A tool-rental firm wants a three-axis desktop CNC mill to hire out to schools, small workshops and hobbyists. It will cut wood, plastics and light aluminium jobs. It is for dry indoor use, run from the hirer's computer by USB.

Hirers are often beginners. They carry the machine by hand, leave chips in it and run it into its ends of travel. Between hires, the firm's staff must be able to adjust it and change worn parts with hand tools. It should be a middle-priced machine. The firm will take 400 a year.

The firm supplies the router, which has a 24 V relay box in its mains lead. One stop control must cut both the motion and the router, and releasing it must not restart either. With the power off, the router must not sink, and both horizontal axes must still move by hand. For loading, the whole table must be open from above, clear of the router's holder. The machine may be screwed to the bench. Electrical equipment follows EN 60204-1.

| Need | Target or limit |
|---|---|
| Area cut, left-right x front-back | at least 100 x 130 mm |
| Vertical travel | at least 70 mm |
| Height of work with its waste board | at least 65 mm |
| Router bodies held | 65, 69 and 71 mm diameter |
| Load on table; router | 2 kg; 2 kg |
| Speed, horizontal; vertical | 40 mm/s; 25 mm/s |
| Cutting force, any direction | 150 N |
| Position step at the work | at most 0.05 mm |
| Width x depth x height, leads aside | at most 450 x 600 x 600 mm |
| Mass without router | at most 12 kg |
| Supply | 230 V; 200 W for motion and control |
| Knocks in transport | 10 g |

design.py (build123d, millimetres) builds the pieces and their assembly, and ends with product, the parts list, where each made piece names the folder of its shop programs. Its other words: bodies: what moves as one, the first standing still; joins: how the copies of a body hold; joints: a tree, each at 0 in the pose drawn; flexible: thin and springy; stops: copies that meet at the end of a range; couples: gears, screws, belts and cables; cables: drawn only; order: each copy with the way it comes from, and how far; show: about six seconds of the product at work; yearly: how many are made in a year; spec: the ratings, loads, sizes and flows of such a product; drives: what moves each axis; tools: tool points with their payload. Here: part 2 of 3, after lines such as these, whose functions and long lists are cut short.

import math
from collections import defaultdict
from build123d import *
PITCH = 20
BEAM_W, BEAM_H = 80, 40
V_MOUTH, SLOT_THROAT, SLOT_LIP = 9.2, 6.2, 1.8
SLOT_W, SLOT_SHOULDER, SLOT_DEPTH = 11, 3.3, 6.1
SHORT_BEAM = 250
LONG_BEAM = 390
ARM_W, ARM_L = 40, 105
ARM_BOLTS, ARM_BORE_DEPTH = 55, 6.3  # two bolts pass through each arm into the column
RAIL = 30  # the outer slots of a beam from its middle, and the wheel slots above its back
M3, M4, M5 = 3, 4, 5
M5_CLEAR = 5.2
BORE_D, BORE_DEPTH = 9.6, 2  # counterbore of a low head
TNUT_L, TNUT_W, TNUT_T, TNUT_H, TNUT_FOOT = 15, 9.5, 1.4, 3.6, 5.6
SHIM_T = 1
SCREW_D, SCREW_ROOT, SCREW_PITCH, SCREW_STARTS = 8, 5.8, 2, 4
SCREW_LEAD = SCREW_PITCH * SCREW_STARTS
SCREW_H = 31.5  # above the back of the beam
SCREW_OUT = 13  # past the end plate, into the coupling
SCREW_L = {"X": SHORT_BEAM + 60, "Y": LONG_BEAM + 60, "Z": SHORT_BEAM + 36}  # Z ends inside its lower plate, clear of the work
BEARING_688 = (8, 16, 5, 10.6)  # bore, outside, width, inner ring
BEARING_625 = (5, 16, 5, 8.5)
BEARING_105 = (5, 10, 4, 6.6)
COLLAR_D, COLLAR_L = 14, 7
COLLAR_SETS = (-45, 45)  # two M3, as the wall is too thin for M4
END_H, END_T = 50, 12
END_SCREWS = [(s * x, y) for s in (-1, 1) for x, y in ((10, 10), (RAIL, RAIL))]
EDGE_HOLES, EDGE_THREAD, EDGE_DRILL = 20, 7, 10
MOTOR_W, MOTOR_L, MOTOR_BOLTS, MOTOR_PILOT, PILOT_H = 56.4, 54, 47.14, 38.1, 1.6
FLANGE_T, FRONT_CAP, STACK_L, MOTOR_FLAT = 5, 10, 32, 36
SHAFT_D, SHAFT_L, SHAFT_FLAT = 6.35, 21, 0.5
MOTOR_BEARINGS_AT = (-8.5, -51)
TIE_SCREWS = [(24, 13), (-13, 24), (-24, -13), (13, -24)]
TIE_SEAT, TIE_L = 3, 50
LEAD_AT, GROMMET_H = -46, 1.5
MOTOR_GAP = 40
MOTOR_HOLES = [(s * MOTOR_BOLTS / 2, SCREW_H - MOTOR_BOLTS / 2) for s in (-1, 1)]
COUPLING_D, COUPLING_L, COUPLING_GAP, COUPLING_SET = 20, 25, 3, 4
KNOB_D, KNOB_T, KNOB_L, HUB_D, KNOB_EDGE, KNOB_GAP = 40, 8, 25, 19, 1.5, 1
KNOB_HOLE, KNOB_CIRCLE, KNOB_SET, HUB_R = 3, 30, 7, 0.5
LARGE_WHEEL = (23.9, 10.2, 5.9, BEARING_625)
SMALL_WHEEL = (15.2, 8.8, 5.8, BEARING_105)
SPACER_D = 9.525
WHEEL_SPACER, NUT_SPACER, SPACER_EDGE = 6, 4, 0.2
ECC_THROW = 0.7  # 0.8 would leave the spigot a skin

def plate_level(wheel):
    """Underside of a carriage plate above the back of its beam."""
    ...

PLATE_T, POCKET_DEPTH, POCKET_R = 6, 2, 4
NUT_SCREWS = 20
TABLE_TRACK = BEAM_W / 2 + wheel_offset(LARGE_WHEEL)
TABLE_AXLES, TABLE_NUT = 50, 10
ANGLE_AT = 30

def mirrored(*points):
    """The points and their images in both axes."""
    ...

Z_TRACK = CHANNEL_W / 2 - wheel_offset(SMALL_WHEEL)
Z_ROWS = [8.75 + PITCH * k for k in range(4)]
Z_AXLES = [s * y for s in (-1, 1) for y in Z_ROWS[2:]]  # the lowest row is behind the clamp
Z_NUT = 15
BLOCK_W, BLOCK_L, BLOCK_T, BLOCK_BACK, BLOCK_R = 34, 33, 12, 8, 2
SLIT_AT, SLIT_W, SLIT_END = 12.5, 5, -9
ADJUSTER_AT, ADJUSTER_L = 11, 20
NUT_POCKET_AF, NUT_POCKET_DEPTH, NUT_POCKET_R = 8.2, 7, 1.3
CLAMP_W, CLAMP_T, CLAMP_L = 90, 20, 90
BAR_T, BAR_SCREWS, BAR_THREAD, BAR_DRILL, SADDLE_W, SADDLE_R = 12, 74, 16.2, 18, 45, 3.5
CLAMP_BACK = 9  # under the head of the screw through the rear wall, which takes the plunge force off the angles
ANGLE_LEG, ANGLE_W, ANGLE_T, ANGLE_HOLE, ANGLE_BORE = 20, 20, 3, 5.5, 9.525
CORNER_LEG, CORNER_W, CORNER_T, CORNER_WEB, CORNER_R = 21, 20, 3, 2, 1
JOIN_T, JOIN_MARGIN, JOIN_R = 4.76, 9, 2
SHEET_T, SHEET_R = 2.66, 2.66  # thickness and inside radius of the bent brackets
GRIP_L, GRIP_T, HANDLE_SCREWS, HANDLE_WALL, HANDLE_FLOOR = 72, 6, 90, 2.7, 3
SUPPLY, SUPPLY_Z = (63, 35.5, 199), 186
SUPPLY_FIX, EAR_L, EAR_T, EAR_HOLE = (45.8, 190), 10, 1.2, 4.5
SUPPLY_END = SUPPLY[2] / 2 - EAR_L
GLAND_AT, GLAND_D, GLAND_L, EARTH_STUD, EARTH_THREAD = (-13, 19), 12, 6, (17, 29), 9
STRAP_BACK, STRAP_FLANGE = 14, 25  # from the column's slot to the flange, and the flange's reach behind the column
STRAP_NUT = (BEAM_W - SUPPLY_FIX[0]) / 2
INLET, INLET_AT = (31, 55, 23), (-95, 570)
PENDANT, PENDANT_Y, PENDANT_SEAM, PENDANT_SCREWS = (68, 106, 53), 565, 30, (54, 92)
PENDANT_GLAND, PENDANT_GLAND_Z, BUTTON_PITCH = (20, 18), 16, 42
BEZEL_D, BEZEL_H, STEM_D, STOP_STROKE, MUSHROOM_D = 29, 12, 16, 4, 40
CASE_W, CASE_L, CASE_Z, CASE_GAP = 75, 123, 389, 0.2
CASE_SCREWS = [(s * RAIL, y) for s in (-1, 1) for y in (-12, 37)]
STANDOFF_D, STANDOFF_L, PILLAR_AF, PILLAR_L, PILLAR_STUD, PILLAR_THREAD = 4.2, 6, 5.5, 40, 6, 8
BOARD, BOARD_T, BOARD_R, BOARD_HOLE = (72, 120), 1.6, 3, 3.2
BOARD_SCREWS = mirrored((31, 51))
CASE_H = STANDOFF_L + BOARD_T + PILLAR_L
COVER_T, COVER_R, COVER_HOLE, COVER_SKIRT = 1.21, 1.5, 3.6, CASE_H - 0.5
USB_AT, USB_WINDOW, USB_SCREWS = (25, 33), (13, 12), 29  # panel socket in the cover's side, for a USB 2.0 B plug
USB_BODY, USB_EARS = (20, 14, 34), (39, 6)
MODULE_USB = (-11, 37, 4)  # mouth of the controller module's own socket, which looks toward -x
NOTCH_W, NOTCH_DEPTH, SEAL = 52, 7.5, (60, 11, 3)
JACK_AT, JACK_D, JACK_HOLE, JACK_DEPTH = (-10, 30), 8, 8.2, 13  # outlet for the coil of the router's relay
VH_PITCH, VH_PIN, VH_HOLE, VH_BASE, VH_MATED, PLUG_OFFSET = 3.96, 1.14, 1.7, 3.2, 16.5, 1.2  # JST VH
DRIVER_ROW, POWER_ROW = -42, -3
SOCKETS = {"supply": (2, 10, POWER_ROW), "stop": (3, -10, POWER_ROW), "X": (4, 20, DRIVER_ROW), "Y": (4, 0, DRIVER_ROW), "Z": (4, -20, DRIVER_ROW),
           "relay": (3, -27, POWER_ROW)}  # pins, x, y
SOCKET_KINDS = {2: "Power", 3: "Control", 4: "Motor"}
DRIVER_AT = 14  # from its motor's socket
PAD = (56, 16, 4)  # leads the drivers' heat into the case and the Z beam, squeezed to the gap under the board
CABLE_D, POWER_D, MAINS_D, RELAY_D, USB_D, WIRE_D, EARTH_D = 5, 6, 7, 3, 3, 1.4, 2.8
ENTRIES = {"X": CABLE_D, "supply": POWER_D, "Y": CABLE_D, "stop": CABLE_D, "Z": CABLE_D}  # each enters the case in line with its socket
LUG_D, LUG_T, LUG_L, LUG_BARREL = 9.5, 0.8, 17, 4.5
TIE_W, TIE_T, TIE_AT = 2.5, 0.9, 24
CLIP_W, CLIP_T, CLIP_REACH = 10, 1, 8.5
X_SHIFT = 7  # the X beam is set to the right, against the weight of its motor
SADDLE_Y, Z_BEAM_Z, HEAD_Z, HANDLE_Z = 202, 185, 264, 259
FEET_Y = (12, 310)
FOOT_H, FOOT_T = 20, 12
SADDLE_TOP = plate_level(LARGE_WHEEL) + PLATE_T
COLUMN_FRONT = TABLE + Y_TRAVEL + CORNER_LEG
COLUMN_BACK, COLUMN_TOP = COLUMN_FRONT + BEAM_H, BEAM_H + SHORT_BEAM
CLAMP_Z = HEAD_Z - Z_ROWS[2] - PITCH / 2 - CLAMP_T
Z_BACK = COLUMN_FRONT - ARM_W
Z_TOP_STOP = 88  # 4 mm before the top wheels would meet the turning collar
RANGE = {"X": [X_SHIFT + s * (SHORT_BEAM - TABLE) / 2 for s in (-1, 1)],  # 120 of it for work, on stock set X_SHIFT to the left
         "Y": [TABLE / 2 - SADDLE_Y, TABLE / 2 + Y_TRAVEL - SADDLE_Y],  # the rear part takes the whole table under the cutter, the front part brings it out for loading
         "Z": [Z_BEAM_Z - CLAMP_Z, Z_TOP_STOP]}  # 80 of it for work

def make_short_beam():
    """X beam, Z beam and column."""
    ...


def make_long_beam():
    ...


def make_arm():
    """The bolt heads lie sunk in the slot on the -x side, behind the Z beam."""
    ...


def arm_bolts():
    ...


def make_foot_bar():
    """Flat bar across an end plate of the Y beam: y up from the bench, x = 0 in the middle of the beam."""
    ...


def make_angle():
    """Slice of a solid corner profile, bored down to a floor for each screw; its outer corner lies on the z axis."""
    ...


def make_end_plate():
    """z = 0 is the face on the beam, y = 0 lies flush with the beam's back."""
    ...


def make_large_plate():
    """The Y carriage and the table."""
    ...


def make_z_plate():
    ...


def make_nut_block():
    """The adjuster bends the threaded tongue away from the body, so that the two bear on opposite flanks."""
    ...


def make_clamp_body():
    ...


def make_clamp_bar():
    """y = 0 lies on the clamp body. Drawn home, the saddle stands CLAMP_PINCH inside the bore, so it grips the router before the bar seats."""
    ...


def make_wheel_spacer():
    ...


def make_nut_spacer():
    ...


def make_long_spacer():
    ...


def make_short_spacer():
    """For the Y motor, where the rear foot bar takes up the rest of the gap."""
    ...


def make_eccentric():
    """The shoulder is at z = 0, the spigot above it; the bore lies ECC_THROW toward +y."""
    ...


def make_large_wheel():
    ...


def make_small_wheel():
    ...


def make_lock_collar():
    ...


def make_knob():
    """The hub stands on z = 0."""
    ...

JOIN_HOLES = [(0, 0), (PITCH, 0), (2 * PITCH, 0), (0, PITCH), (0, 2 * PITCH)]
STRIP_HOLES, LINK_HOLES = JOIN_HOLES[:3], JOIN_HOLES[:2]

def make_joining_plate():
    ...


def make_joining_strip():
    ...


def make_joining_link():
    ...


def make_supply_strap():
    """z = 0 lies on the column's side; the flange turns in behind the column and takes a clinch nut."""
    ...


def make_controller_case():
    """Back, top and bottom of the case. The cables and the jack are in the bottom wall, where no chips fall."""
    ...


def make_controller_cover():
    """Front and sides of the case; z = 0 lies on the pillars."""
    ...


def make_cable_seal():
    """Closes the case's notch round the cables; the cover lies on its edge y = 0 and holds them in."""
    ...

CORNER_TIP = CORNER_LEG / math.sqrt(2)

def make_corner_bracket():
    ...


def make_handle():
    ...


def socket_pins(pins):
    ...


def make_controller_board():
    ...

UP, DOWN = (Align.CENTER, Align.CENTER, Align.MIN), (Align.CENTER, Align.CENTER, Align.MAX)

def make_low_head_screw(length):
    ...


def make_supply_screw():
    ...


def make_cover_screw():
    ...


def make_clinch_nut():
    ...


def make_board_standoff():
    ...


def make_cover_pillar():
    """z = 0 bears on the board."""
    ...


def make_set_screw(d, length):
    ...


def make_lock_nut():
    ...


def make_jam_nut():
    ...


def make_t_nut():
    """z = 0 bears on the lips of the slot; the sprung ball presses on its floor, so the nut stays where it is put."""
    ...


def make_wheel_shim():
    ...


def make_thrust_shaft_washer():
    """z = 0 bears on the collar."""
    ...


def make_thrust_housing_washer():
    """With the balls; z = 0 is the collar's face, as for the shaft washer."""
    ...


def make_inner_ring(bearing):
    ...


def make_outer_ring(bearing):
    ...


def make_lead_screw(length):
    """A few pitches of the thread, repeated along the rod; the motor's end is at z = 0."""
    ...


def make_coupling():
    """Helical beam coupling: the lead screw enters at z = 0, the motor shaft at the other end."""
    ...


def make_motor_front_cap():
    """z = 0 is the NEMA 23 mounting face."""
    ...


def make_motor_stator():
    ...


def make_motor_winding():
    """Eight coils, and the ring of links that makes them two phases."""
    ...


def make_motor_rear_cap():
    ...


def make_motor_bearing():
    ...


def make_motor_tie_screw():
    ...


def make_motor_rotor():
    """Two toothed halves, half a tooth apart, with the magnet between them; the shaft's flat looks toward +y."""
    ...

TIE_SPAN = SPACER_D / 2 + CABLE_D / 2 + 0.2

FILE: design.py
def make_cable_tie():
    """Round a long spacer at the origin and a cable beside it, toward +x."""
    with BuildPart() as part:
        with BuildSketch():
            for grow, mode in ((TIE_T, Mode.ADD), (0, Mode.SUBTRACT)):
                with BuildSketch(mode=Mode.PRIVATE) as loop:
                    Circle(SPACER_D / 2 + grow)
                    with Locations((TIE_SPAN, 0)):
                        Circle(CABLE_D / 2 + 0.1 + grow)
                    lean = (SPACER_D - CABLE_D - 0.2) / 2 / TIE_SPAN
                    touch = [(x + r * lean, r * math.sqrt(1 - lean**2)) for x, r in ((TIE_SPAN, CABLE_D / 2 + 0.1 + grow), (0, SPACER_D / 2 + grow))]
                    Polygon(*touch, *[(x, -y) for x, y in reversed(touch)], align=None)
                add(loop.sketch, mode=mode)
        extrude(amount=TIE_W / 2, both=True)
        with Locations((TIE_SPAN + CABLE_D / 2 + 0.4, 0, 0)):
            Box(2.5, 4, 4, align=(Align.MIN, Align.CENTER, Align.CENTER))
    return part.part


def make_cable_clip():
    """Nylon P-clip: its screw at the origin, the cable along y."""
    eye = (CLIP_REACH, CABLE_D / 2 + CLIP_T)
    with BuildPart() as part:
        with BuildSketch(Plane.XZ):
            Polygon((-CLIP_W / 2, 0), (CLIP_REACH, 0), (CLIP_REACH, 2 * CLIP_T), (-CLIP_W / 2, 2 * CLIP_T), align=None)
            with Locations(eye):
                Circle(CABLE_D / 2 + CLIP_T)
                Circle(CABLE_D / 2, mode=Mode.SUBTRACT)
        extrude(amount=CLIP_W / 2, both=True)
        Hole(M5_CLEAR / 2)
    return part.part


def make_thermal_pad():
    with BuildPart() as part:
        Box(*PAD, align=UP)
    return part.part


def make_earth_lug():
    """Its screw at the origin, the wire toward +x."""
    with BuildPart() as part:
        with BuildSketch():
            Circle(LUG_D / 2)
            Rectangle(LUG_L / 2, LUG_BARREL, align=(Align.MIN, Align.CENTER))
            Circle(M5_CLEAR / 2, mode=Mode.SUBTRACT)
        extrude(amount=LUG_T)
        with BuildSketch(Plane.YZ.offset(LUG_L)):
            with Locations((0, LUG_BARREL / 2 + LUG_T / 4)):
                Circle(LUG_BARREL / 2)
        extrude(amount=-0.6 * LUG_L)
    return part.part


def make_power_supply():
    """Potted in a ribbed extrusion, between two end caps with ears. Its base lies on y = 0, its middle on z = 0; mains enters at -z."""
    width, depth, length = SUPPLY
    with BuildPart() as part:
        with BuildSketch():
            RectangleRounded(width, depth, 2, align=(Align.CENTER, Align.MIN))
        extrude(amount=SUPPLY_END, both=True)
        with BuildSketch():
            with Locations((0, depth / 2)), GridLocations(width, 4, 2, 6):
                Rectangle(2, 2)
            with Locations((0, depth)), GridLocations(SUPPLY_FIX[0], 0, 2, 1), GridLocations(4, 0, 3, 1):
                Rectangle(2, 2)
        extrude(amount=SUPPLY_END - EAR_T, both=True, mode=Mode.SUBTRACT)
        with BuildSketch(Plane.XZ):
            RectangleRounded(width - 4, length, 2)
            with GridLocations(*SUPPLY_FIX, 2, 2):
                Circle(EAR_HOLE / 2, mode=Mode.SUBTRACT)
        extrude(amount=-EAR_T)
        with Locations(GLAND_AT):
            Cylinder(GLAND_D / 2, 2 * (SUPPLY_END + GLAND_L))
        with BuildSketch(Plane.XY.offset(SUPPLY_END), Plane.XY.offset(-SUPPLY_END)):
            with Locations((0, depth / 2)), GridLocations(width - 8, depth - 10, 2, 2):
                Circle(2.5)  # heads of the end caps' screws
        extrude(amount=1.5, both=True)
        with Locations((*EARTH_STUD, SUPPLY_END)):
            Hole(M5 / 2, EARTH_THREAD)
    return part.part


def make_mains_socket():
    """The connector on the supply's mains lead; it lies on z = 0, the lead enters at y = 0."""
    width, length, height = INLET
    with BuildPart() as part:
        with BuildSketch(Plane.XZ.offset(-length)):
            RectangleRounded(width, height, 3, align=(Align.CENTER, Align.MIN))
        extrude(amount=length / 2)
        with BuildSketch(Plane.XZ.offset(-length / 2)):
            RectangleRounded(width, height, 3, align=(Align.CENTER, Align.MIN))
        with BuildSketch(Plane.XZ):
            with Locations((0, height / 2)):
                RectangleRounded(MAINS_D + 4, MAINS_D + 4, 3)
        loft()
        with BuildSketch(Plane.XZ.offset(-length)):
            with Locations((0, height / 2)):
                Polygon((-12, -8), (12, -8), (12, 3), (7, 8), (-7, 8), (-12, 3), align=None)  # IEC 60320 C14
                with Locations((-7, -2), (7, -2), (0, 2)):
                    Rectangle(2, 4, mode=Mode.SUBTRACT)
        extrude(amount=17, mode=Mode.SUBTRACT)
    return part.part


def make_stop_switch():
    """The pendant's box with both bezels and its gland; the contact blocks are inside. It stands on z = 0."""
    width, length, height = PENDANT
    with BuildPart() as part:
        with BuildSketch():
            RectangleRounded(width, length, 7)
        extrude(amount=height)
        fillet(part.faces().sort_by(Axis.Z)[-1].edges(), 2)
        with BuildSketch(Plane.XY.offset(PENDANT_SEAM)):
            RectangleRounded(width + 2, length + 2, 8)
            RectangleRounded(width - 1, length - 1, 6.5, mode=Mode.SUBTRACT)
        extrude(amount=0.6, mode=Mode.SUBTRACT)
        with Locations((0, 0, height)):
            with GridLocations(*PENDANT_SCREWS, 2, 2):
                Hole(3.5, 3)
            with GridLocations(0, BUTTON_PITCH, 1, 2):
                Cylinder(BEZEL_D / 2, BEZEL_H, align=UP)
                Cylinder(STEM_D / 2, BEZEL_H, align=UP, mode=Mode.SUBTRACT)
        chamfer([f.outer_wire().edge() for f in part.faces().group_by(Axis.Z)[-1]], 1)
        with BuildSketch(Plane.XZ.offset(-length / 2)):
            with Locations((0, PENDANT_GLAND_Z)):
                RegularPolygon(PENDANT_GLAND[0] / 2, 6, major_radius=False)
        extrude(amount=-PENDANT_GLAND[1])
        chamfer(part.faces().sort_by(Axis.Y)[-1].edges(), 3)
    return part.part


def make_stop_mushroom():
    """z = 0 is the top of the box."""
    under, stem = BEZEL_H + STOP_STROKE + 2, STEM_D / 2 - 0.05
    with BuildPart() as part:
        with BuildSketch(Plane.XZ) as outline:
            with BuildLine():
                Polyline((0, under + 12), (0, STOP_STROKE), (stem, STOP_STROKE), (stem, under), (MUSHROOM_D / 2, under), (MUSHROOM_D / 2, under + 8))
                RadiusArc((MUSHROOM_D / 2, under + 8), (0, under + 12), -52)
            make_face()
            fillet(outline.vertices().group_by(Axis.X)[-1], 1.5)
        revolve(axis=Axis.Z)
    return part.part


def make_start_button():
    """Flush with its bezel, so that nothing starts by a knock."""
    with BuildPart() as part:
        with Locations((0, 0, STOP_STROKE)):
            Cylinder(STEM_D / 2 - 0.05, BEZEL_H - STOP_STROKE, align=UP)
        fillet(part.edges().sort_by(Axis.Z)[-1], 0.5)
    return part.part


def make_usb_socket():
    """z = 0 bears on the inside of the cover, and closes its window."""
    with BuildPart() as part:
        with BuildSketch():
            RectangleRounded(*USB_BODY[:2], 2)
        extrude(amount=-USB_BODY[2])
        with BuildSketch():
            SlotOverall(USB_EARS[0], 10)
            with GridLocations(USB_SCREWS, 0, 2, 1):
                Circle(M3 / 2, mode=Mode.SUBTRACT)
        extrude(amount=-USB_EARS[1])
        with BuildSketch():
            Polygon((-4.2, -3.9), (4.2, -3.9), (4.2, 2.4), (2.8, 3.9), (-2.8, 3.9), (-4.2, 2.4), align=None)  # USB 2.0 series B
            Rectangle(5.6, 3.2, mode=Mode.SUBTRACT)
        extrude(amount=-9, mode=Mode.SUBTRACT)
    return part.part


def make_relay_jack():
    """Panel socket for a 5.5 x 2.1 plug; z = 0 bears on the panel."""
    with BuildPart() as part:
        Cylinder(5, 2, align=UP)
        Cylinder(JACK_D / 2, 8, align=DOWN)
        Cylinder(3.25, JACK_DEPTH, align=DOWN)
        with Locations((0, 0, -9)):
            Cylinder(2.8, 11, align=UP, mode=Mode.SUBTRACT)
            Cylinder(1, 10, align=UP)
    return part.part


def make_jack_nut():
    with BuildPart() as part:
        with BuildSketch():
            RegularPolygon(5, 6, major_radius=False)
            Circle(JACK_D / 2, mode=Mode.SUBTRACT)
        extrude(amount=2.5)
    return part.part


def make_socket(pins):
    """JST VH top-entry header; the wall with the catch keys the plug."""
    with BuildPart() as part:
        with Locations((0, -0.55, 0)):
            Box(VH_PITCH * pins - 0.1, 8.5, VH_BASE, align=UP)
        with BuildSketch(Plane.YZ):
            Polygon((2.4, VH_BASE), (3.7, VH_BASE), (3.7, 7.6), (4.3, 7.6), (3.7, 9.4), (2.4, 9.4), align=None)
        extrude(amount=VH_PITCH * (pins - 1) / 2 + 0.7, both=True)
        with Locations((0, 0, -3.7)), Locations(*socket_pins(pins)):
            Box(VH_PIN, VH_PIN, 14.6, align=UP)
    return part.part


def make_plug(pins):
    """JST VH housing with its latch, as mated."""
    with BuildPart() as part:
        with Locations((0, -PLUG_OFFSET, VH_BASE)):
            Box(VH_PITCH * pins - 0.1, 7, VH_MATED - VH_BASE, align=UP)
        with BuildSketch(Plane.YZ):
            Polygon((2.3, 14), (4.4, 14), (4.4, 7.55), (3.8, 7.55), (4.4, 5.8), (5.3, 5.8), (5.3, VH_MATED), (4.4, VH_MATED), (4.4, 15), (2.3, 15), align=None)
        extrude(amount=2, both=True)
        with Locations((0, 0, VH_BASE)), Locations(*socket_pins(pins)):
            Box(VH_PIN, VH_PIN, 8.5, align=UP, mode=Mode.SUBTRACT)
    return part.part


# ======================================================================== layout, in the order of assembly
PLACES, BODIES = defaultdict(list), defaultdict(list, frame=[])
ORDER, JOINS, JOINTS, COUPLES, DRIVES = [], [], [], [], []
PLUGS, MOTORS, TIES = {}, {}, {}
FLIP = Rot(180, 0, 0)


def frame(origin, x, z):
    return Location(Plane(origin, x_dir=x, z_dir=z))


def point(place, *at):
    return [round(v, 3) for v in (place * Pos(*at)).position] if at else [round(v, 3) for v in place.position]


def way(place, *local):
    return [round(v, 6) for v in (place * Pos(*local)).position - place.position]


def copy(piece, place, body):
    """Registers one copy and gives its name."""
    PLACES[piece].append(place)
    name = f"{piece}-{len(PLACES[piece])}"
    BODIES[body].append(name)
    return name


def step(steps, names, direction=None, travel=30):
    steps.append({"put": list(names), **({"from": direction, "travel": travel} if direction else {})})
    return steps[-1]


def fit(steps, piece, places, body, side=1, travel=30):
    """One step that brings copies in along their own z, from that side."""
    names = [copy(piece, place, body) for place in places]
    step(steps, names, way(places[0], 0, 0, side) if steps else None, travel)
    return names


def built_aside(steps, name, inner, direction, travel):
    steps.append({"group": name, "steps": inner})
    step(steps, ["@" + name], direction, travel)


def screws(steps, length, places, body):
    return fit(steps, f"Screw M5x{length}", places, body, travel=length + ANGLE_LEG)


def slot_screws(steps, length, grip, seats, body="frame"):
    """Screws through a piece of thickness grip. A seat is the step that loads a profile's T-nuts, and a place on its face with x along the slot."""
    for loading, place in seats:
        loading["put"].append(copy("T-nut", place * Pos(0, 0, -SLOT_LIP), body))
    screws(steps, length, [place * Pos(0, 0, grip) for _, place in seats], body)


def bearing(steps, size, place, inner_body, outer_body, side):
    names = [copy(f"Bearing {size} outer ring", place, outer_body), copy(f"Bearing {size} inner ring", place, inner_body)]
    step(steps, names, way(place, 0, 0, side), 20)
    return names


def wheel_set(steps, name, sizes, axle, body):
    """A wheel with its two bearings pressed in on a shim; axle is its middle, with z toward the plate."""
    piece, size = ("Large wheel", "625") if sizes is LARGE_WHEEL else ("Small wheel", "MR105")
    inner = []
    tyre, = fit(inner, piece, [axle], name)
    upper, _ = bearing(inner, size, axle * Pos(0, 0, SHIM_T / 2), body, name, 1)
    fit(inner, "Wheel shim", [axle * Pos(0, 0, -SHIM_T / 2)], body, -1)
    lower, _ = bearing(inner, size, axle * Pos(0, 0, -SHIM_T / 2 - sizes[3][2]), body, name, -1)
    JOINS.extend([[upper, tyre, "press"], [lower, tyre, "press"]])
    built_aside(steps, name, inner, way(axle, 0, 0, -1), 40)
    JOINTS.append({"name": name, "type": "hinge", "on": body, "moves": name, "at": point(axle), "axis": way(axle, 0, 0, 1)})
    return tyre


def carriage(axis, base, body, rail):
    """Plate, nut block and wheels; base lies on the back of the beam, under the middle of the plate."""
    piece, sizes, track, rows, nut_y, axle_screw = (
        ("Z plate", SMALL_WHEEL, Z_TRACK, Z_AXLES, -Z_NUT, 25) if axis == "Z" else
        ("Large plate", LARGE_WHEEL, TABLE_TRACK, (-TABLE_AXLES, TABLE_AXLES), -TABLE_NUT, 27))
    under, steps = plate_level(sizes), []
    plate, = fit(steps, piece, [base * Pos(0, 0, under)], body)

    posts = [base * Pos(s * NUT_SCREWS / 2, nut_y, 0) for s in (-1, 1)]
    fit(steps, "Nut spacer", [p * Pos(0, 0, under - NUT_SPACER) for p in posts], body, -1)
    if under - NUT_SPACER > SCREW_H + BLOCK_T / 2:
        fit(steps, "Wheel shim", [p * Pos(0, 0, under - NUT_SPACER - SHIM_T) for p in posts], body, -1)
    block, inner = base * Pos(0, nut_y, SCREW_H) * Rot(0, 180, 0), []
    nut, = fit(inner, "Nut block", [block], body)
    fit(inner, "Lock nut", [block * Pos(s * NUT_SCREWS / 2, 0, BLOCK_T / 2 - NUT_POCKET_DEPTH) for s in (-1, 1)], body)
    # The adjuster just touches; a quarter of a turn takes up the play. On Z the wheels screen it and the channel screens
    # the eccentrics, so there both are set on the bench, on offcuts of the screw and the beam.
    adjuster = block * frame((ADJUSTER_AT, 0, 0), (1, 0, 0), (0, 1, 0))
    fit(inner, "Nut adjuster", [adjuster * Pos(0, 0, SLIT_AT - SLIT_W / 2 + ADJUSTER_L)], body)
    fit(inner, "Jam nut", [adjuster * Pos(0, 0, BLOCK_L - BLOCK_BACK)], body)
    built_aside(steps, f"{axis} nut", inner, way(base, 0, 0, -1), 30)
    screws(steps, 20, [p * Pos(0, 0, under + PLATE_T - POCKET_DEPTH) for p in posts], body)

    # The eccentrics stand in the middle of their throw, so the preload can be set both ways.
    plain = [base * Pos(-track, y, 0) for y in rows]
    axles = plain + [base * Pos(track, y + ECC_THROW, 0) for y in rows]
    fit(steps, "Eccentric", [base * Pos(track, y, under) for y in rows], body, -1)
    screws(steps, axle_screw, [a * Pos(0, 0, under + PLATE_T - BORE_DEPTH) for a in axles], body)
    fit(steps, "Wheel spacer", [a * Pos(0, 0, under - WHEEL_SPACER) for a in plain], body, -1)
    fit(steps, "Wheel shim", [a * Pos(0, 0, under - WHEEL_SPACER - SHIM_T) for a in axles], body, -1)
    for k, axle in enumerate(axles, 1):
        tyre = wheel_set(steps, f"{axis} wheel {k}", sizes, axle * Pos(0, 0, RAIL), body)
        COUPLES.append({"follows": f"{axis} wheel {k}", "drive": axis, "between": [tyre, rail], "friction": True})
    fit(steps, "Lock nut", [a * Pos(0, 0, RAIL - SHIM_T / 2 - sizes[3][2]) * FLIP for a in axles], body)
    return steps, plate, nut


def set_screws(steps, d, length, hub, seats, body):
    """Set screws in a hub, put in with thread-locker: height along it, angle from its y, and the radius on which the tip bears."""
    for z, angle, radius in seats:
        fit(steps, f"Set screw M{d}x{length}", [hub * Rot(0, 0, angle) * frame((0, radius + length, z), (1, 0, 0), (0, 1, 0))], body, travel=12)


def actuator(steps, axis, base, length, at, fixed, moving, lead):
    """One axis. base: the middle of the beam's back, y toward the motor and z out of the channel; at: the carriage along y;
    lead: the side of the motor that its wires leave. Gives the step that loads the beam's T-nuts."""
    turning = f"{axis} screw"
    direction = [abs(v) for v in way(base, 0, 1, 0)]
    JOINTS.append({"name": axis, "type": "slide", "on": fixed, "moves": moving, "at": point(base, 0, at, SCREW_H), "axis": direction, "range": RANGE[axis]})
    JOINTS.append({"name": turning, "type": "hinge", "on": fixed, "moves": turning, "at": point(base, 0, 0, SCREW_H), "axis": direction})
    rail, = fit(steps, "Long beam" if length == LONG_BEAM else "Short beam", [base * frame((0, 0, 0), (-1, 0, 0), (0, 1, 0))], fixed)
    loading = step(steps, [], way(base, 0, 1, 0), length + 20)
    inner, plate, nut = carriage(axis, base * Pos(0, at, 0), moving, rail)
    built_aside(steps, f"{axis} carriage", inner, way(base, 0, -1, 0), length / 2 + at + 90)

    free, driven = [base * frame((0, s * length / 2, 0), (-s, 0, 0), (0, s, 0)) for s in (-1, 1)]
    shaft = Pos(0, SCREW_H, 0)
    inner = []
    to_nut = length / 2 + END_T + SCREW_OUT - at + (Z_NUT if axis == "Z" else TABLE_NUT)
    screw, = fit(inner, f"{axis} lead screw", [driven * shaft * Pos(0, 0, END_T + SCREW_OUT) * Rot(0, 0, 360 * to_nut / SCREW_LEAD)], turning)
    for end, where in ((free, inner), (driven, steps)):
        collar = end * shaft * Pos(0, 0, -COLLAR_L)
        fit(where, "Lock collar", [collar], turning, travel=55)
        set_screws(where, M3, 3, collar, [(COLLAR_L / 2, angle, SCREW_D / 2) for angle in COLLAR_SETS], turning)
        if end is free:
            built_aside(steps, f"{axis} screw set", inner, way(free, 0, 0, 1), SCREW_L[axis])
            steps[-1].update(lead=SCREW_LEAD, at=point(free * shaft))
    for end in (free, driven):
        fit(steps, "Thrust shaft washer", [end * shaft], turning, travel=50)
        inner = []
        housing, = fit(inner, "End plate", [end], fixed)
        fit(inner, "Thrust housing washer", [end * shaft], fixed, -1)
        outer, _ = bearing(inner, "688", end * shaft * Pos(0, 0, END_T - BEARING_688[2]), turning, fixed, 1)
        JOINS.append([outer, housing, "press"])
        built_aside(steps, f"{axis} {'free' if end is free else 'driven'} end", inner, way(end, 0, 0, 1), 50)
        screws(steps, 20, [end * Pos(x, y, END_T - BORE_DEPTH) for x, y in END_SCREWS], fixed)
    if axis != "Z":
        knob = free * shaft * Pos(0, 0, END_T + KNOB_GAP)
        fit(steps, "Knob", [knob], turning)
        set_screws(steps, M4, 5, knob, [(KNOB_SET, 0, SCREW_D / 2)], turning)

    coupling = driven * shaft * Pos(0, 0, END_T + COUPLING_GAP)
    fit(steps, "Coupling", [coupling], turning)
    set_screws(steps, M4, 5, coupling, [(COUPLING_SET, 0, SCREW_D / 2), (COUPLING_SET, -90, SCREW_D / 2)], turning)
    posts = [driven * Pos(x, y, END_T) for x, y in MOTOR_HOLES]
    face = driven * shaft * Pos(0, 0, END_T + MOTOR_GAP) * Rot(0, 180, 0)
    case = MOTORS[axis] = face * Rot(0, 0, lead)
    parts = [copy(f"Motor {part}", case, fixed) for part in ("stator", "front cap", "rear cap", "winding")]
    parts += [copy("Motor bearing", case * Pos(0, 0, z), fixed) for z in MOTOR_BEARINGS_AT]
    parts += [copy("Motor tie screw", case * Pos(x, y, TIE_SEAT - MOTOR_L) * FLIP, fixed) for x, y in TIE_SCREWS]
    rotor, inner = copy("Motor rotor", face, turning), []
    step(inner, parts + [rotor])
    # The spacers, and on Y the rear foot bar, ride on the motor's screws while it is offered up.
    screws(inner, 55, [p * Pos(0, 0, MOTOR_GAP + FLANGE_T) for p in posts], fixed)
    if axis == "Y":
        fit(inner, "Short spacer", [p * Pos(0, 0, FOOT_T) for p in posts], fixed, -1, 60)
        fit(inner, "Foot bar", [foot_place(LONG_BEAM + END_T + FOOT_T)], fixed, travel=60)
    else:
        spacers = fit(inner, "Long spacer", posts, fixed, -1, 60)
    built_aside(steps, f"{axis} motor", inner, way(driven, 0, 0, 1), 50)
    far = COUPLING_L - COUPLING_SET
    set_screws(steps, M4, 6, coupling, [(far, 0, SHAFT_D / 2 - SHAFT_FLAT), (far, -90, SHAFT_D / 2)], turning)
    if axis != "Y":
        k = lead // 180
        TIES[axis] = posts[k] * Pos(0, 0, TIE_AT) * Rot(0, 0, 135 if axis == "X" else -15)
        tie = copy("Cable tie", TIES[axis], fixed)
        steps.append({"put": [tie], "in_place": "tied"})
        JOINS.append([tie, spacers[k], "tie"])

    COUPLES.append({"follows": turning, "drive": axis, "ratio": -360 / SCREW_LEAD, "between": [screw, nut], "starts": SCREW_STARTS})
    # With 39% in the screw, 1.24 N m in full steps give 380 N at rest, and 0.65 N m in microsteps at 300 rpm give 200 N.
    DRIVES.append({"joint": axis, "by": [parts[0], rotor], "rated": 200, "peak": 380, "speed": 25 if axis == "Z" else 40, "brake": False})
    return loading


def foot_place(y):
    """A foot bar on the bench, with its rear face at y."""
    return frame((0, y, 0), (1, 0, 0), (0, -1, 0))


def side_seat(s, y, z, along=(0, 0, 1)):
    """A place on the left (-1) or right (1) face of the frame."""
    return frame((s * BEAM_W / 2, y, z), along, (s, 0, 0))


def joining_plate(s, y, z, toward_y, toward_z, loadings):
    """loadings: the T-nut step and the way of the slot for each of JOIN_HOLES, the level leg first."""
    level, upright = (0, toward_y, 0), (0, 0, toward_z)
    fit(ORDER, "Joining plate", [side_seat(s, y, z, level if s * toward_y * toward_z > 0 else upright)], "frame")
    slot_screws(ORDER, 10, JOIN_T, [(loading, side_seat(s, y + toward_y * a, z + toward_z * b, along)) for (a, b), (loading, along) in zip(JOIN_HOLES, loadings)])


def corner_place(corner, first, second):
    """A corner bracket whose flanges run from that corner along two directions."""
    first, second = Vector(first), Vector(second)
    return frame(corner, first - second, -first - second) * Pos(0, 0, -CORNER_TIP)


ALONG_Y, ALONG_Z = (0, 1, 0), (0, 0, 1)

# Y actuator and feet
Y_BASE = Pos(0, LONG_BEAM / 2, 0)
y_nuts = actuator(ORDER, "Y", Y_BASE, LONG_BEAM, SADDLE_Y - LONG_BEAM / 2, "frame", "saddle", 90)
for s in (-1, 1):
    step(ORDER, [copy("Corner bracket", corner_place((s * BEAM_W / 2, y, 0), (s, 0, 0), ALONG_Z), "frame") for y in FEET_Y], [s, 0, 0])
    slot_screws(ORDER, 8, CORNER_T, [(y_nuts, side_seat(s, y, PITCH / 2, ALONG_Y)) for y in FEET_Y])
# The front foot bar uses the motor holes that are free in that end plate; it comes from below, clear of the knob.
FRONT_FOOT = foot_place(-END_T)
step(ORDER, [copy("Foot bar", FRONT_FOOT, "frame")], [0, 0, -1])
screws(ORDER, 20, [FRONT_FOOT * Pos(x, y, FOOT_T) for x, y in MOTOR_HOLES], "frame")

# X actuator, between four angles on the Y carriage
X_BASE = Pos(X_SHIFT, SADDLE_Y, SADDLE_TOP) * Rot(0, 0, 90)
saddle_corners = [(x, s) for s in (-1, 1) for x in (-ANGLE_AT, ANGLE_AT)]
step(ORDER, [copy("Angle", frame((x, SADDLE_Y + s * BEAM_W / 2, SADDLE_TOP), (0, s, 0), (s, 0, 0)), "saddle") for x, s in saddle_corners], [0, 0, 1])
screws(ORDER, 8, [Pos(x, SADDLE_Y + s * TABLE_AXLES, SADDLE_TOP + ANGLE_T) for x, s in saddle_corners], "saddle")
x_steps = []
x_nuts = actuator(x_steps, "X", X_BASE, SHORT_BEAM, X_SHIFT, "saddle", "table", 0)
built_aside(ORDER, "X actuator", x_steps, [0, 0, 1], 60)
for s in (-1, 1):
    slot_screws(ORDER, 8, ANGLE_T, [(x_nuts, frame((x, SADDLE_Y + s * BEAM_W / 2, SADDLE_TOP + PITCH / 2), (1, 0, 0), (0, s, 0))) for x in (-ANGLE_AT, ANGLE_AT)], "saddle")

# Column, its channel to the rear
column_steps = []
fit(column_steps, "Short beam", [Pos(0, COLUMN_FRONT, BEAM_H + SHORT_BEAM / 2)], "frame")
column_nuts = step(column_steps, [], [0, 0, 1], SHORT_BEAM + 20)
step(column_steps, [copy("Corner bracket", corner_place((s * RAIL, COLUMN_FRONT, BEAM_H), (0, -1, 0), ALONG_Z), "frame") for s in (-1, 1)], [0, -1, 0])
slot_screws(column_steps, 8, CORNER_T, [(column_nuts, frame((s * RAIL, COLUMN_FRONT, BEAM_H + PITCH / 2), ALONG_Z, (0, -1, 0))) for s in (-1, 1)])
built_aside(ORDER, "column", column_steps, [0, 0, 1], 40)
slot_screws(ORDER, 8, CORNER_T, [(y_nuts, frame((s * RAIL, COLUMN_FRONT - PITCH / 2, BEAM_H), ALONG_Y, ALONG_Z)) for s in (-1, 1)])
REAR_SLOT = COLUMN_BACK - PITCH / 2
ARM_LOW, ARM_HIGH = COLUMN_TOP - ARM_L + PITCH / 2, COLUMN_TOP - PITCH / 2
on_column, arm_nuts = (column_nuts, ALONG_Z), {}
for s in (-1, 1):
    joining_plate(s, REAR_SLOT, RAIL, -1, 1, [(y_nuts, ALONG_Y)] * 3 + [on_column] * 2)

# Arms, which bring the Z actuator forward over the table: each is bolted through to the column, and plated at its side and top
for s in (-1, 1):
    arm_steps, arm = [], frame((s * RAIL, COLUMN_FRONT - ARM_W / 2, COLUMN_TOP - ARM_L), ALONG_Y, ALONG_Z)
    fit(arm_steps, "Arm", [arm], "frame")
    arm_nuts[s] = step(arm_steps, [], [0, 0, 1], ARM_L + 20)
    built_aside(ORDER, f"{'left' if s < 0 else 'right'} arm", arm_steps, [0, -1, 0], 30)
    seats = [arm * frame((ARM_W / 2, 0, z), ALONG_Z, (-1, 0, 0)) for _, _, z in arm_bolts()]
    fit(ORDER, "Wheel shim", [seat * Pos(0, 0, ARM_W - ARM_BORE_DEPTH) for seat in seats], "frame")
    slot_screws(ORDER, 40, ARM_W - ARM_BORE_DEPTH + SHIM_T, [(column_nuts, seat) for seat in seats])
    joining_plate(s, REAR_SLOT, ARM_LOW, -1, -1, [on_column] * 2 + [(arm_nuts[s], ALONG_Z)] + [on_column] * 2)
    top = frame((s * RAIL, REAR_SLOT, COLUMN_TOP), (0, -1, 0), ALONG_Z)
    fit(ORDER, "Joining strip", [top], "frame")
    screws(ORDER, 15, [top * Pos(x, y, JOIN_T) for x, y in STRIP_HOLES], "frame")

# Z actuator with the router clamp and the handles
Z_BASE = Pos(0, Z_BACK, Z_BEAM_Z + SHORT_BEAM / 2) * Rot(90, 0, 0)
z_steps = []
z_nuts = actuator(z_steps, "Z", Z_BASE, SHORT_BEAM, HEAD_Z - Z_BEAM_Z - SHORT_BEAM / 2, "frame", "head", 180)
stop_seats = [frame((s * RAIL, Z_BACK - BEAM_H, HEAD_Z - Z_ROWS[2] + Z_TOP_STOP + (M5 + TNUT_L) / 2), ALONG_Z, (0, -1, 0)) for s in (-1, 1)]
Z_STOPS = [copy("T-nut", seat * Pos(0, 0, -SLOT_LIP), "frame") for seat in stop_seats]
z_nuts["put"] += Z_STOPS
locking = [copy("Set screw M5x6", seat * Pos(0, 0, 6 - SLOT_DEPTH), "frame") for seat in stop_seats]
z_steps.insert(z_steps.index(z_nuts) + 1, step([], locking, [0, -1, 0]))
built_aside(ORDER, "Z actuator", z_steps, [0, -1, 0], 40)
Z_SLOT = Z_BACK - PITCH / 2
for s in (-1, 1):
    on_z, on_arm = (z_nuts, ALONG_Z), (arm_nuts[s], ALONG_Z)
    joining_plate(s, Z_SLOT, ARM_HIGH, 1, 1, [on_z, on_arm, on_arm, on_z, on_z])
    fit(ORDER, "Joining link", [side_seat(s, Z_SLOT, ARM_LOW, ALONG_Y)], "frame")
    slot_screws(ORDER, 10, JOIN_T, [(loading, side_seat(s, Z_SLOT + y, ARM_LOW)) for (y, _), loading in zip(LINK_HOLES, (z_nuts, arm_nuts[s]))])
    fit(ORDER, "Handle", [side_seat(s, Z_BACK - RAIL, HANDLE_Z, ALONG_Y)], "frame")
    slot_screws(ORDER, 8, HANDLE_FLOOR, [(z_nuts, side_seat(s, Z_BACK - RAIL, HANDLE_Z + k * HANDLE_SCREWS / 2)) for k in (-1, 1)])

HEAD_FACE = Z_BACK - plate_level(SMALL_WHEEL) - PLATE_T
CLAMP = Pos(0, HEAD_FACE, CLAMP_Z)
clamp_steps = []
fit(clamp_steps, "Clamp body", [CLAMP], "head")
step(clamp_steps, [copy("Angle", CLAMP * frame((s * ANGLE_AT, 0, CLAMP_T), (0, -1, 0), (-1, 0, 0)), "head") for s in (-1, 1)], [0, 0, 1])
screws(clamp_steps, 10, [CLAMP * Pos(s * ANGLE_AT, -PITCH / 2, CLAMP_T + ANGLE_T) for s in (-1, 1)], "head")
built_aside(ORDER, "clamp", clamp_steps, [0, -1, 0], 30)
# The angles' screws reach on into the beam's front slots, where they meet the stop nuts.
STRIKERS = screws(ORDER, 15, [CLAMP * Pos(s * ANGLE_AT, -ANGLE_T, CLAMP_T + PITCH / 2) * Rot(90, 0, 0) for s in (-1, 1)], "head")
screws(ORDER, 15, [CLAMP * Pos(0, -CLAMP_BACK, CLAMP_T / 2) * Rot(90, 0, 0)], "head")
step(ORDER, [copy("Clamp bar", CLAMP * Pos(0, -CLAMP_L, 0), "head")], [0, -1, 0])
screws(ORDER, 25, [CLAMP * Pos(s * BAR_SCREWS / 2, BORE_DEPTH - CLAMP_L - BAR_T, CLAMP_T / 2) * Rot(90, 0, 0) for s in (-1, 1)], "head")

# Controller in its case on the back of the Z beam
CASE = frame((0, Z_BACK, CASE_Z), (-1, 0, 0), ALONG_Y)
PCB = CASE * Pos(0, 0, STANDOFF_L)
case_steps = []
tray, = fit(case_steps, "Controller case", [CASE], "frame")
JOINS.extend([standoff, tray, "press"] for standoff in fit(case_steps, "Board standoff", [CASE * Pos(x, y) for x, y in BOARD_SCREWS], "frame", -1, 10))
built_aside(ORDER, "case", case_steps, [0, 1, 0], 30)
slot_screws(ORDER, 8, SHEET_T, [(z_nuts, CASE * Pos(x, y) * Rot(0, 0, 90)) for x, y in CASE_SCREWS])
pad, = fit(ORDER, "Thermal pad", [CASE * Pos(0, DRIVER_ROW + DRIVER_AT, SHEET_T)], "frame", travel=60)
JOINS.append([pad, tray, "glue"])
board_steps, sockets = [], {}
board, = fit(board_steps, "Controller board", [PCB], "frame")
for name, (pins, x, y) in SOCKETS.items():
    PLUGS[name] = PCB * Pos(x, y, BOARD_T)
    sockets[name], = fit(board_steps, f"{SOCKET_KINDS[pins]} socket", [PLUGS[name]], "frame")
    JOINS.append([sockets[name], board, "solder"])
built_aside(ORDER, "controller", board_steps, [0, 1, 0], 60)
fit(ORDER, "Cover pillar", [PCB * Pos(x, y, BOARD_T) for x, y in BOARD_SCREWS], "frame", travel=50)
JACK = CASE * frame((JACK_AT[0], -CASE_L / 2 - SHEET_T, JACK_AT[1]), (1, 0, 0), (0, -1, 0))
fit(ORDER, "Relay jack", [JACK], "frame", travel=20)
ORDER.append({"put": [copy("Jack nut", JACK * Pos(0, 0, -SHEET_T) * FLIP, "frame")], "path": [[0, 0, JACK_DEPTH], [0, 30, 0]]})
seal = copy("Cable seal", CASE * frame((0, SEAL[2] - CASE_L / 2, CASE_H), (1, 0, 0), (0, -1, 0)), "frame")
step(ORDER, [seal], [0, 1, 0])
JOINS.append([seal, tray, "glue"])
for name, (pins, *_) in SOCKETS.items():
    plug, = fit(ORDER, f"{SOCKET_KINDS[pins]} plug", [PLUGS[name]], "frame", travel=45)
    JOINS.append([plug, sockets[name], "snap"])
USB, cover_steps = CASE * frame((CASE_W / 2 + CASE_GAP, *USB_AT), (0, 1, 0), (1, 0, 0)), []
fit(cover_steps, "Controller cover", [CASE * Pos(0, 0, CASE_H)], "frame")
step(cover_steps, [copy("USB socket", USB, "frame")], [0, -1, 0], 45)
fit(cover_steps, "Cover screw", [USB * Pos(s * USB_SCREWS / 2, 0, COVER_T) for s in (-1, 1)], "frame")
built_aside(ORDER, "cover", cover_steps, [0, 1, 0], 55)
fit(ORDER, "Cover screw", [CASE * Pos(x, y, CASE_H + COVER_T) for x, y in BOARD_SCREWS], "frame")

# Strain relief of the X, Y and pendant cables, on the rear end plate
left, right = [Pos(s * EDGE_HOLES / 2, LONG_BEAM + END_T / 2, END_H) for s in (-1, 1)]
CLIPS = {"X": left * Rot(0, 0, 180), "Y": right * Rot(0, 0, 180), "stop": right * Pos(0, 0, 2 * CLIP_T)}
fit(ORDER, "Cable clip", [CLIPS["X"], CLIPS["Y"]], "frame")
fit(ORDER, "Cable clip", [CLIPS["stop"]], "frame")
screws(ORDER, 8, [CLIPS["X"] * Pos(0, 0, 2 * CLIP_T)], "frame")
screws(ORDER, 10, [CLIPS["stop"] * Pos(0, 0, 2 * CLIP_T)], "frame")

# Supply on four straps behind the column, and its earth wire
PSU = Pos(0, REAR_SLOT + STRAP_BACK + SHEET_T, SUPPLY_Z)
for s in (-1, 1):
    for k in (-1, 1):
        strap_steps, seat = [], side_seat(s, REAR_SLOT, SUPPLY_Z + k * SUPPLY_FIX[1] / 2, ALONG_Y)
        strap, = fit(strap_steps, "Supply strap", [seat], "frame")
        nut, = fit(strap_steps, "Clinch nut", [seat * frame((STRAP_BACK, 0, -STRAP_NUT), ALONG_Z, (-1, 0, 0))], "frame", travel=5)
        JOINS.append([nut, strap, "press"])
        built_aside(ORDER, strap.lower(), strap_steps, [s, 0, 0], 30)
        slot_screws(ORDER, 8, SHEET_T, [(column_nuts, seat * Rot(0, 0, 90))])
LUGS = [Pos(PITCH / 2, COLUMN_FRONT + PITCH / 2, COLUMN_TOP) * Rot(0, 0, 65), PSU * Pos(*EARTH_STUD, SUPPLY_END) * Rot(0, 0, -90)]
supply_steps = []
fit(supply_steps, "Power supply", [PSU], "frame")
for steps, lug in zip((ORDER, supply_steps), LUGS):
    fit(steps, "Earth lug", [lug], "frame", travel=15)
    screws(steps, 8, [lug * Pos(0, 0, LUG_T)], "frame")
built_aside(ORDER, "supply", supply_steps, [0, 1, 0], 50)
fit(ORDER, "Supply screw", [PSU * frame((x, EAR_T, z), (1, 0, 0), ALONG_Y) for x, z in mirrored((SUPPLY_FIX[0] / 2, SUPPLY_FIX[1] / 2))], "frame")
MAINS = Pos(*INLET_AT, 0) * Rot(0, 0, 35)
fit(ORDER, "Mains socket", [MAINS], "frame")

STATION = Pos(0, PENDANT_Y, 0)
box = copy("Stop switch", STATION, "frame")
buttons = []
for name, piece, s in (("stop", "Stop mushroom", -1), ("start", "Start button", 1)):
    place = STATION * Pos(0, s * BUTTON_PITCH / 2, PENDANT[2])
    buttons.append(copy(piece, place, f"{name} button"))
    JOINTS.append({"name": name, "type": "slide", "on": "frame", "moves": f"{name} button", "at": point(place), "axis": [0, 0, -1],
                   "range": [0, STOP_STROKE], "holds_by": [box, buttons[-1]]})
step(ORDER, [box, *buttons], [0, 0, 1], 60)

SCREW_LENGTHS = (8, 10, 15, 20, 25, 27, 40, 55)


def copies(piece, shape):
    return [place * shape for place in PLACES[piece]]


if __name__ == "__main__":
    assembly = Compound(children=[
        *copies("Long beam", make_long_beam()),  # Long beam
        *copies("Short beam", make_short_beam()),  # Short beam
        *copies("Arm", make_arm()),  # Arm
        *copies("Foot bar", make_foot_bar()),  # Foot bar
        *copies("Angle", make_angle()),  # Angle
        *copies("End plate", make_end_plate()),  # End plate
        *copies("Large plate", make_large_plate()),  # Large plate

        *copies("Z plate", make_z_plate()),  # Z plate
        *copies("Nut block", make_nut_block()),  # Nut block
        *copies("Clamp body", make_clamp_body()),  # Clamp body
        *copies("Clamp bar", make_clamp_bar()),  # Clamp bar
        *copies("Large wheel", make_large_wheel()),  # Large wheel
        *copies("Small wheel", make_small_wheel()),  # Small wheel
        *copies("Wheel spacer", make_wheel_spacer()),  # Wheel spacer
        *copies("Nut spacer", make_nut_spacer()),  # Nut spacer
        *copies("Long spacer", make_long_spacer()),  # Long spacer
        *copies("Short spacer", make_short_spacer()),  # Short spacer
        *copies("Eccentric", make_eccentric()),  # Eccentric
        *copies("Lock collar", make_lock_collar()),  # Lock collar
        *copies("Knob", make_knob()),  # Knob
        *copies("Joining plate", make_joining_plate()),  # Joining plate
        *copies("Joining strip", make_joining_strip()),  # Joining strip
        *copies("Joining link", make_joining_link()),  # Joining link
        *copies("Supply strap", make_supply_strap()),  # Supply strap
        *copies("Controller case", make_controller_case()),  # Controller case
        *copies("Controller cover", make_controller_cover()),  # Controller cover
        *copies("Cable seal", make_cable_seal()),  # Cable seal
        *copies("Corner bracket", make_corner_bracket()),  # Corner bracket
        *copies("Handle", make_handle()),  # Handle
        *copies("Controller board", make_controller_board()),  # Controller board
        *copies("X lead screw", make_lead_screw(SCREW_L["X"])),  # X lead screw
        *copies("Y lead screw", make_lead_screw(SCREW_L["Y"])),  # Y lead screw
        *copies("Z lead screw", make_lead_screw(SCREW_L["Z"])),  # Z lead screw
        *copies("Coupling", make_coupling()),  # Coupling
        *copies("Motor front cap", make_motor_front_cap()),  # Motor front cap
        *copies("Motor stator", make_motor_stator()),  # Motor stator
        *copies("Motor winding", make_motor_winding()),  # Motor winding
        *copies("Motor rear cap", make_motor_rear_cap()),  # Motor rear cap
        *copies("Motor bearing", make_motor_bearing()),  # Motor bearing
        *copies("Motor tie screw", make_motor_tie_screw()),  # Motor tie screw
        *copies("Motor rotor", make_motor_rotor()),  # Motor rotor
        *copies("Bearing 688 outer ring", make_outer_ring(BEARING_688)),  # Bearing 688 outer ring
        *copies("Bearing 688 inner ring", make_inner_ring(BEARING_688)),  # Bearing 688 inner ring
        *copies("Bearing 625 outer ring", make_outer_ring(BEARING_625)),  # Bearing 625 outer ring
        *copies("Bearing 625 inner ring", make_inner_ring(BEARING_625)),  # Bearing 625 inner ring
        *copies("Bearing MR105 outer ring", make_outer_ring(BEARING_105)),  # Bearing MR105 outer ring
        *copies("Bearing MR105 inner ring", make_inner_ring(BEARING_105)),  # Bearing MR105 inner ring
        *copies("Wheel shim", make_wheel_shim()),  # Wheel shim
        *copies("Thrust shaft washer", make_thrust_shaft_washer()),  # Thrust shaft washer
        *copies("Thrust housing washer", make_thrust_housing_washer()),  # Thrust housing washer
        *copies("Screw M5x8", make_low_head_screw(8)),  # Screw M5x8
        *copies("Screw M5x10", make_low_head_screw(10)),  # Screw M5x10
        *copies("Screw M5x15", make_low_head_screw(15)),  # Screw M5x15
        *copies("Screw M5x20", make_low_head_screw(20)),  # Screw M5x20
        *copies("Screw M5x25", make_low_head_screw(25)),  # Screw M5x25
        *copies("Screw M5x27", make_low_head_screw(27)),  # Screw M5x27
        *copies("Screw M5x40", make_low_head_screw(40)),  # Screw M5x40
        *copies("Screw M5x55", make_low_head_screw(55)),  # Screw M5x55
        *copies("Supply screw", make_supply_screw()),  # Supply screw
        *copies("Cover screw", make_cover_screw()),  # Cover screw
        *copies("Clinch nut", make_clinch_nut()),  # Clinch nut
        *copies("Board standoff", make_board_standoff()),  # Board standoff
        *copies("Cover pillar", make_cover_pillar()),  # Cover pillar
        *copies("Set screw M3x3", make_set_screw(M3, 3)),  # Set screw M3x3
        *copies("Set screw M4x5", make_set_screw(M4, 5)),  # Set screw M4x5
        *copies("Set screw M4x6", make_set_screw(M4, 6)),  # Set screw M4x6
        *copies("Set screw M5x6", make_set_screw(M5, 6)),  # Set screw M5x6
        *copies("Nut adjuster", make_set_screw(M5, ADJUSTER_L)),  # Nut adjuster
        *copies("Jam nut", make_jam_nut()),  # Jam nut
        *copies("Lock nut", make_lock_nut()),  # Lock nut
        *copies("T-nut", make_t_nut()),  # T-nut
        *copies("Cable tie", make_cable_tie()),  # Cable tie
        *copies("Cable clip", make_cable_clip()),  # Cable clip
        *copies("Thermal pad", make_thermal_pad()),  # Thermal pad
        *copies("Earth lug", make_earth_lug()),  # Earth lug
        *copies("Power supply", make_power_supply()),  # Power supply
        *copies("Mains socket", make_mains_socket()),  # Mains socket
        *copies("Stop switch", make_stop_switch()),  # Stop switch
        *copies("Stop mushroom", make_stop_mushroom()),  # Stop mushroom
        *copies("Start button", make_start_button()),  # Start button
        *copies("USB socket", make_usb_socket()),  # USB socket
        *copies("Relay jack", make_relay_jack()),  # Relay jack
        *copies("Jack nut", make_jack_nut()),  # Jack nut
        *copies("Motor socket", make_socket(4)),  # Motor socket
        *copies("Motor plug", make_plug(4)),  # Motor plug
        *copies("Control socket", make_socket(3)),  # Control socket
        *copies("Control plug", make_plug(3)),  # Control plug
        *copies("Power socket", make_socket(2)),  # Power socket
        *copies("Power plug", make_plug(2)),  # Power plug
    ])


# ======================================================================== product
def thread(male, d, pitch, start, end):
    return {"male": male, "d": d, "pitch": pitch, "from": list(start), "to": list(end)}


def made(piece, material, finish):
    return {piece: {"folder": piece.lower().replace(" ", "_"), "material": material, "finish": finish}}


def bought(name, finish, material, grams, *threads):
    return {"bought": name, "finish": finish, "material": material, "grams": grams, **({"threads": list(threads)} if threads else {})}


def through(body, place, at, direction):
    return [body, point(place, *at), way(place, *direction)]


PROFILE, PLATE, SHEET = "aluminium 6063-T6", "aluminium 6061-T6", "aluminium 5052-H32"
CLEAR, BLACK = "aluminium", "black anodised"
MOTOR = "NEMA 23 hybrid stepper motor 1.8 deg 2.8 A 1.24 N m"
STOP_BUTTON = "two-button control station IP65 68 x 106 x 53: latching 40 mm emergency stop button 1 NC, flush start button 1 NO, 10 A"


def at(x, y, z, *direction, body="frame"):
    return [body, [x, y, z], list(direction)]


def motor_wires(axis, body):
    """The four phase wires, from the grommet into the sleeve."""
    colours = ("#c0281e", "#2f8f3c", "#e0c020", "#2050b0")
    return [{"d": WIRE_D, "finish": f"{colour} plastic", "through": [
        through(body, MOTORS[axis], (MOTOR_W / 2 + GROMMET_H, 2 * k - 3, LEAD_AT), (1, 0, 0)),
        through(body, MOTORS[axis], (SLEEVE[0] + 0.5 + (k % 2 - 0.5) * WIRE_D, 2 * k - 3, LEAD_AT + 8), (0, 0, 1)),
        through(body, MOTORS[axis], (SLEEVE[0] + (k % 2 - 0.5) * WIRE_D, (k // 2 - 0.5) * WIRE_D, SLEEVE[2]), (0, 0, 1))]} for k, colour in enumerate(colours)]


def sleeve(axis, body):
    start = [through(body, MOTORS[axis], SLEEVE, (0, 0, 1))]
    return start + [through(body, TIES[axis], (TIE_SPAN, 0, 0), (0, 0, -1))] if axis in TIES else start


def plug(name):
    return through("frame", PLUGS[name], (0, -PLUG_OFFSET, VH_MATED), (0, 0, -1))


def into_case(name):
    """From below through the seal, along under the cover, and down into the plug."""
    (_, x, y), z, bend = SOCKETS[name], CASE_H - ENTRIES[name] / 2, 3 * ENTRIES[name]
    rows = [-CASE_L / 2 - SHEET_T, y - PLUG_OFFSET - bend]
    return [*[through("frame", CASE, (x, row, z), (0, 1, 0)) for row in rows], through("frame", CASE, (x, y - PLUG_OFFSET, z - bend), (0, 0, -1)), plug(name)]


def up_the_column(name, x):
    """Forward through the cable's clip, up the channel, and over the column's top into the case."""
    eye_x, eye_y, eye_z = point(CLIPS[name], CLIP_REACH, 0, CABLE_D / 2 + CLIP_T)
    clip = [at(eye_x, eye_y + s * CLIP_W / 2, eye_z, 0, -1, 0) for s in (1, -1)]
    rise = [at(x, COLUMN_BACK - 7, z, 0, 0, 1) for z in (eye_z + 3.5 * CABLE_D, COLUMN_TOP)]
    inside = into_case(name)
    top, entry = Vector(rise[-1][1]), Vector(inside[0][1])
    return [*clip, *rise, at(*(top + entry) / 2, entry.X - top.X, entry.Y - top.Y, 6), *inside]


def coil(x, y, radius, quarters):
    """Spare lead, laid on the bench in a spiral that narrows clockwise."""
    turns = [(-k * math.pi / 2, radius - k * (CABLE_D + 1) / 4) for k in range(quarters + 1)]
    return [at(round(x + r * math.cos(a), 2), round(y + r * math.sin(a), 2), CABLE_D / 2, round(math.sin(a)), round(-math.cos(a)), 0) for a, r in turns]


def lug_end(lug, out):
    return through("frame", lug, (LUG_L, 0, LUG_BARREL / 2 + LUG_T / 4), (out, 0, 0))


SLEEVE = (MOTOR_W / 2 + 8, 0, -26)
# The loop behind the X beam pays out the whole Y stroke
SERVICE_LOOP = [at(-150, LONG_BEAM + 55, 32, 0, 1, 0), at(-118, LONG_BEAM + 90, 30, 1, 0, 0), at(-86, LONG_BEAM + 62, 40, 0.1, -1, 0.4), at(-52, LONG_BEAM + 36, 54, 1, 0, 0)]
CASE_LOW, CASE_TOP, CASE_REAR = CASE_Z - CASE_L / 2 - SHEET_T, CASE_Z + CASE_L / 2 + SHEET_T, Z_BACK + CASE_H + COVER_T
CABLES = [
    *motor_wires("X", "saddle"), *motor_wires("Y", "frame"), *motor_wires("Z", "frame"),
    {"d": CABLE_D, "finish": "black rubber", "through": [
        *sleeve("X", "saddle"), at(-137, SADDLE_Y + 48, 61, 0, 1, -0.1, body="saddle"), *SERVICE_LOOP, *up_the_column("X", -16)]},
    {"d": CABLE_D, "finish": "black rubber", "through": [*sleeve("Y", "frame"), *up_the_column("Y", 0)]},
    {"d": CABLE_D, "finish": "black rubber", "through": [
        *sleeve("Z", "frame"), at(-31, Z_BACK + 9, CASE_TOP + 2.8, 0, 1, 0), at(-26, CASE_REAR, CASE_TOP + 2.8, 0.1, 1, 0), at(-19, CASE_REAR + 19, CASE_TOP - 17, 0.3, 0.1, -1),
        at(20, CASE_REAR + 29, CASE_LOW, 0, 0, -1), at(20, CASE_REAR + 13, CASE_LOW - 16, 0, -1, 0), *into_case("Z")]},
    {"d": POWER_D, "finish": "black rubber", "through": [
        through("frame", PSU, (*GLAND_AT, SUPPLY_END + GLAND_L), (0, 0, 1)), at(-10, COLUMN_BACK - 5, CASE_LOW - 22, 0, -1, 0), *into_case("supply")]},
    {"d": MAINS_D, "finish": "black rubber", "through": [
        through("frame", PSU, (*GLAND_AT, -SUPPLY_END - GLAND_L), (0, 0, -1)), at(-17, LONG_BEAM + 40, 68, -0.2, 1, 0), at(-33, LONG_BEAM + 100, 62, -0.4, 1, -0.4),
        through("frame", MAINS, (0, 0, INLET[2] / 2), (0, 1, 0))]},
    {"d": CABLE_D, "finish": "black rubber", "through": [
        through("frame", STATION, (0, PENDANT[1] / 2 + PENDANT_GLAND[1], PENDANT_GLAND_Z), (0, 1, 0)), at(35, PENDANT_Y + 100, CABLE_D / 2, 1, 0, 0),
        *coil(110, LONG_BEAM + 100, 50, 8), at(110, LONG_BEAM + 66, 12, -1, 0, 0.3), at(50, LONG_BEAM + 42, 42, -1, -0.4, 0.5), *up_the_column("stop", 12)]},
    {"d": RELAY_D, "finish": "black rubber", "through": [
        through("frame", JACK, (0, 0, -JACK_DEPTH), (0, 0, -1)), through("frame", CASE, (-14, DRIVER_ROW + DRIVER_AT, JACK_AT[1] + 4), (-0.5, 1, 0.1)), plug("relay")]},
    {"d": USB_D, "finish": "black rubber", "through": [
        through("frame", USB, (0, 0, -USB_BODY[2]), (0, 0, -1)), through("frame", CASE, (-19, 13, 38), (-1, 0, 0)), through("frame", CASE, (-32, 26, 41), (0, 1, 0)),
        through("frame", PCB, (MODULE_USB[0] - 16, MODULE_USB[1], 22), (0.3, 0, -1)), through("frame", PCB, MODULE_USB, (1, 0, 0))]},
    {"d": EARTH_D, "finish": "#8fae2c plastic", "through": [
        lug_end(LUGS[0], 1), at(EARTH_STUD[0], COLUMN_BACK + 1, COLUMN_TOP + 6, 0, 1, 0), at(EARTH_STUD[0], COLUMN_BACK + 10, COLUMN_TOP - 3, 0, 0, -1), lug_end(LUGS[1], -1)]},
]

product = {
    "name": "Three-axis desktop CNC mill",
    "yearly": 400,
    "pieces": {
        **made("Long beam", PROFILE, CLEAR), **made("Short beam", PROFILE, CLEAR), **made("Arm", PROFILE, CLEAR), **made("Foot bar", PROFILE, CLEAR), **made("Angle", PROFILE, BLACK),
        **made("End plate", PLATE, BLACK), **made("Large plate", PLATE, BLACK), **made("Z plate", PLATE, BLACK),
        **made("Clamp body", PLATE, BLACK), **made("Clamp bar", PLATE, BLACK), **made("Knob", PLATE, BLACK),
        **made("Nut block", "acetal (POM)", "black plastic"),
        **made("Large wheel", "PC", "#c9c6c8 plastic"), **made("Small wheel", "PC", "#c9c6c8 plastic"),
        **made("Wheel spacer", PLATE, CLEAR), **made("Nut spacer", PLATE, CLEAR), **made("Long spacer", PLATE, CLEAR), **made("Short spacer", PLATE, CLEAR),
        **made("Eccentric", "stainless steel 303", "stainless steel"), **made("Lock collar", "stainless steel 303", "stainless steel"),
        **made("Joining plate", SHEET, CLEAR), **made("Joining strip", SHEET, CLEAR), **made("Joining link", SHEET, CLEAR),
        **made("Supply strap", SHEET, CLEAR), **made("Controller case", SHEET, CLEAR), **made("Controller cover", SHEET, BLACK),
        **made("Cable seal", "rubber EPDM", "black rubber"),
        **made("Corner bracket", "aluminium A380", CLEAR), **made("Handle", "PA6-GF30", "black plastic"), **made("Controller board", "FR4", "green plastic"),
        **{f"{axis} lead screw": bought(f"lead screw Tr8x8(P2), four starts, rolled, {length} long", "stainless steel", "stainless steel 304", round(0.3 * length))
           for axis, length in SCREW_L.items()},
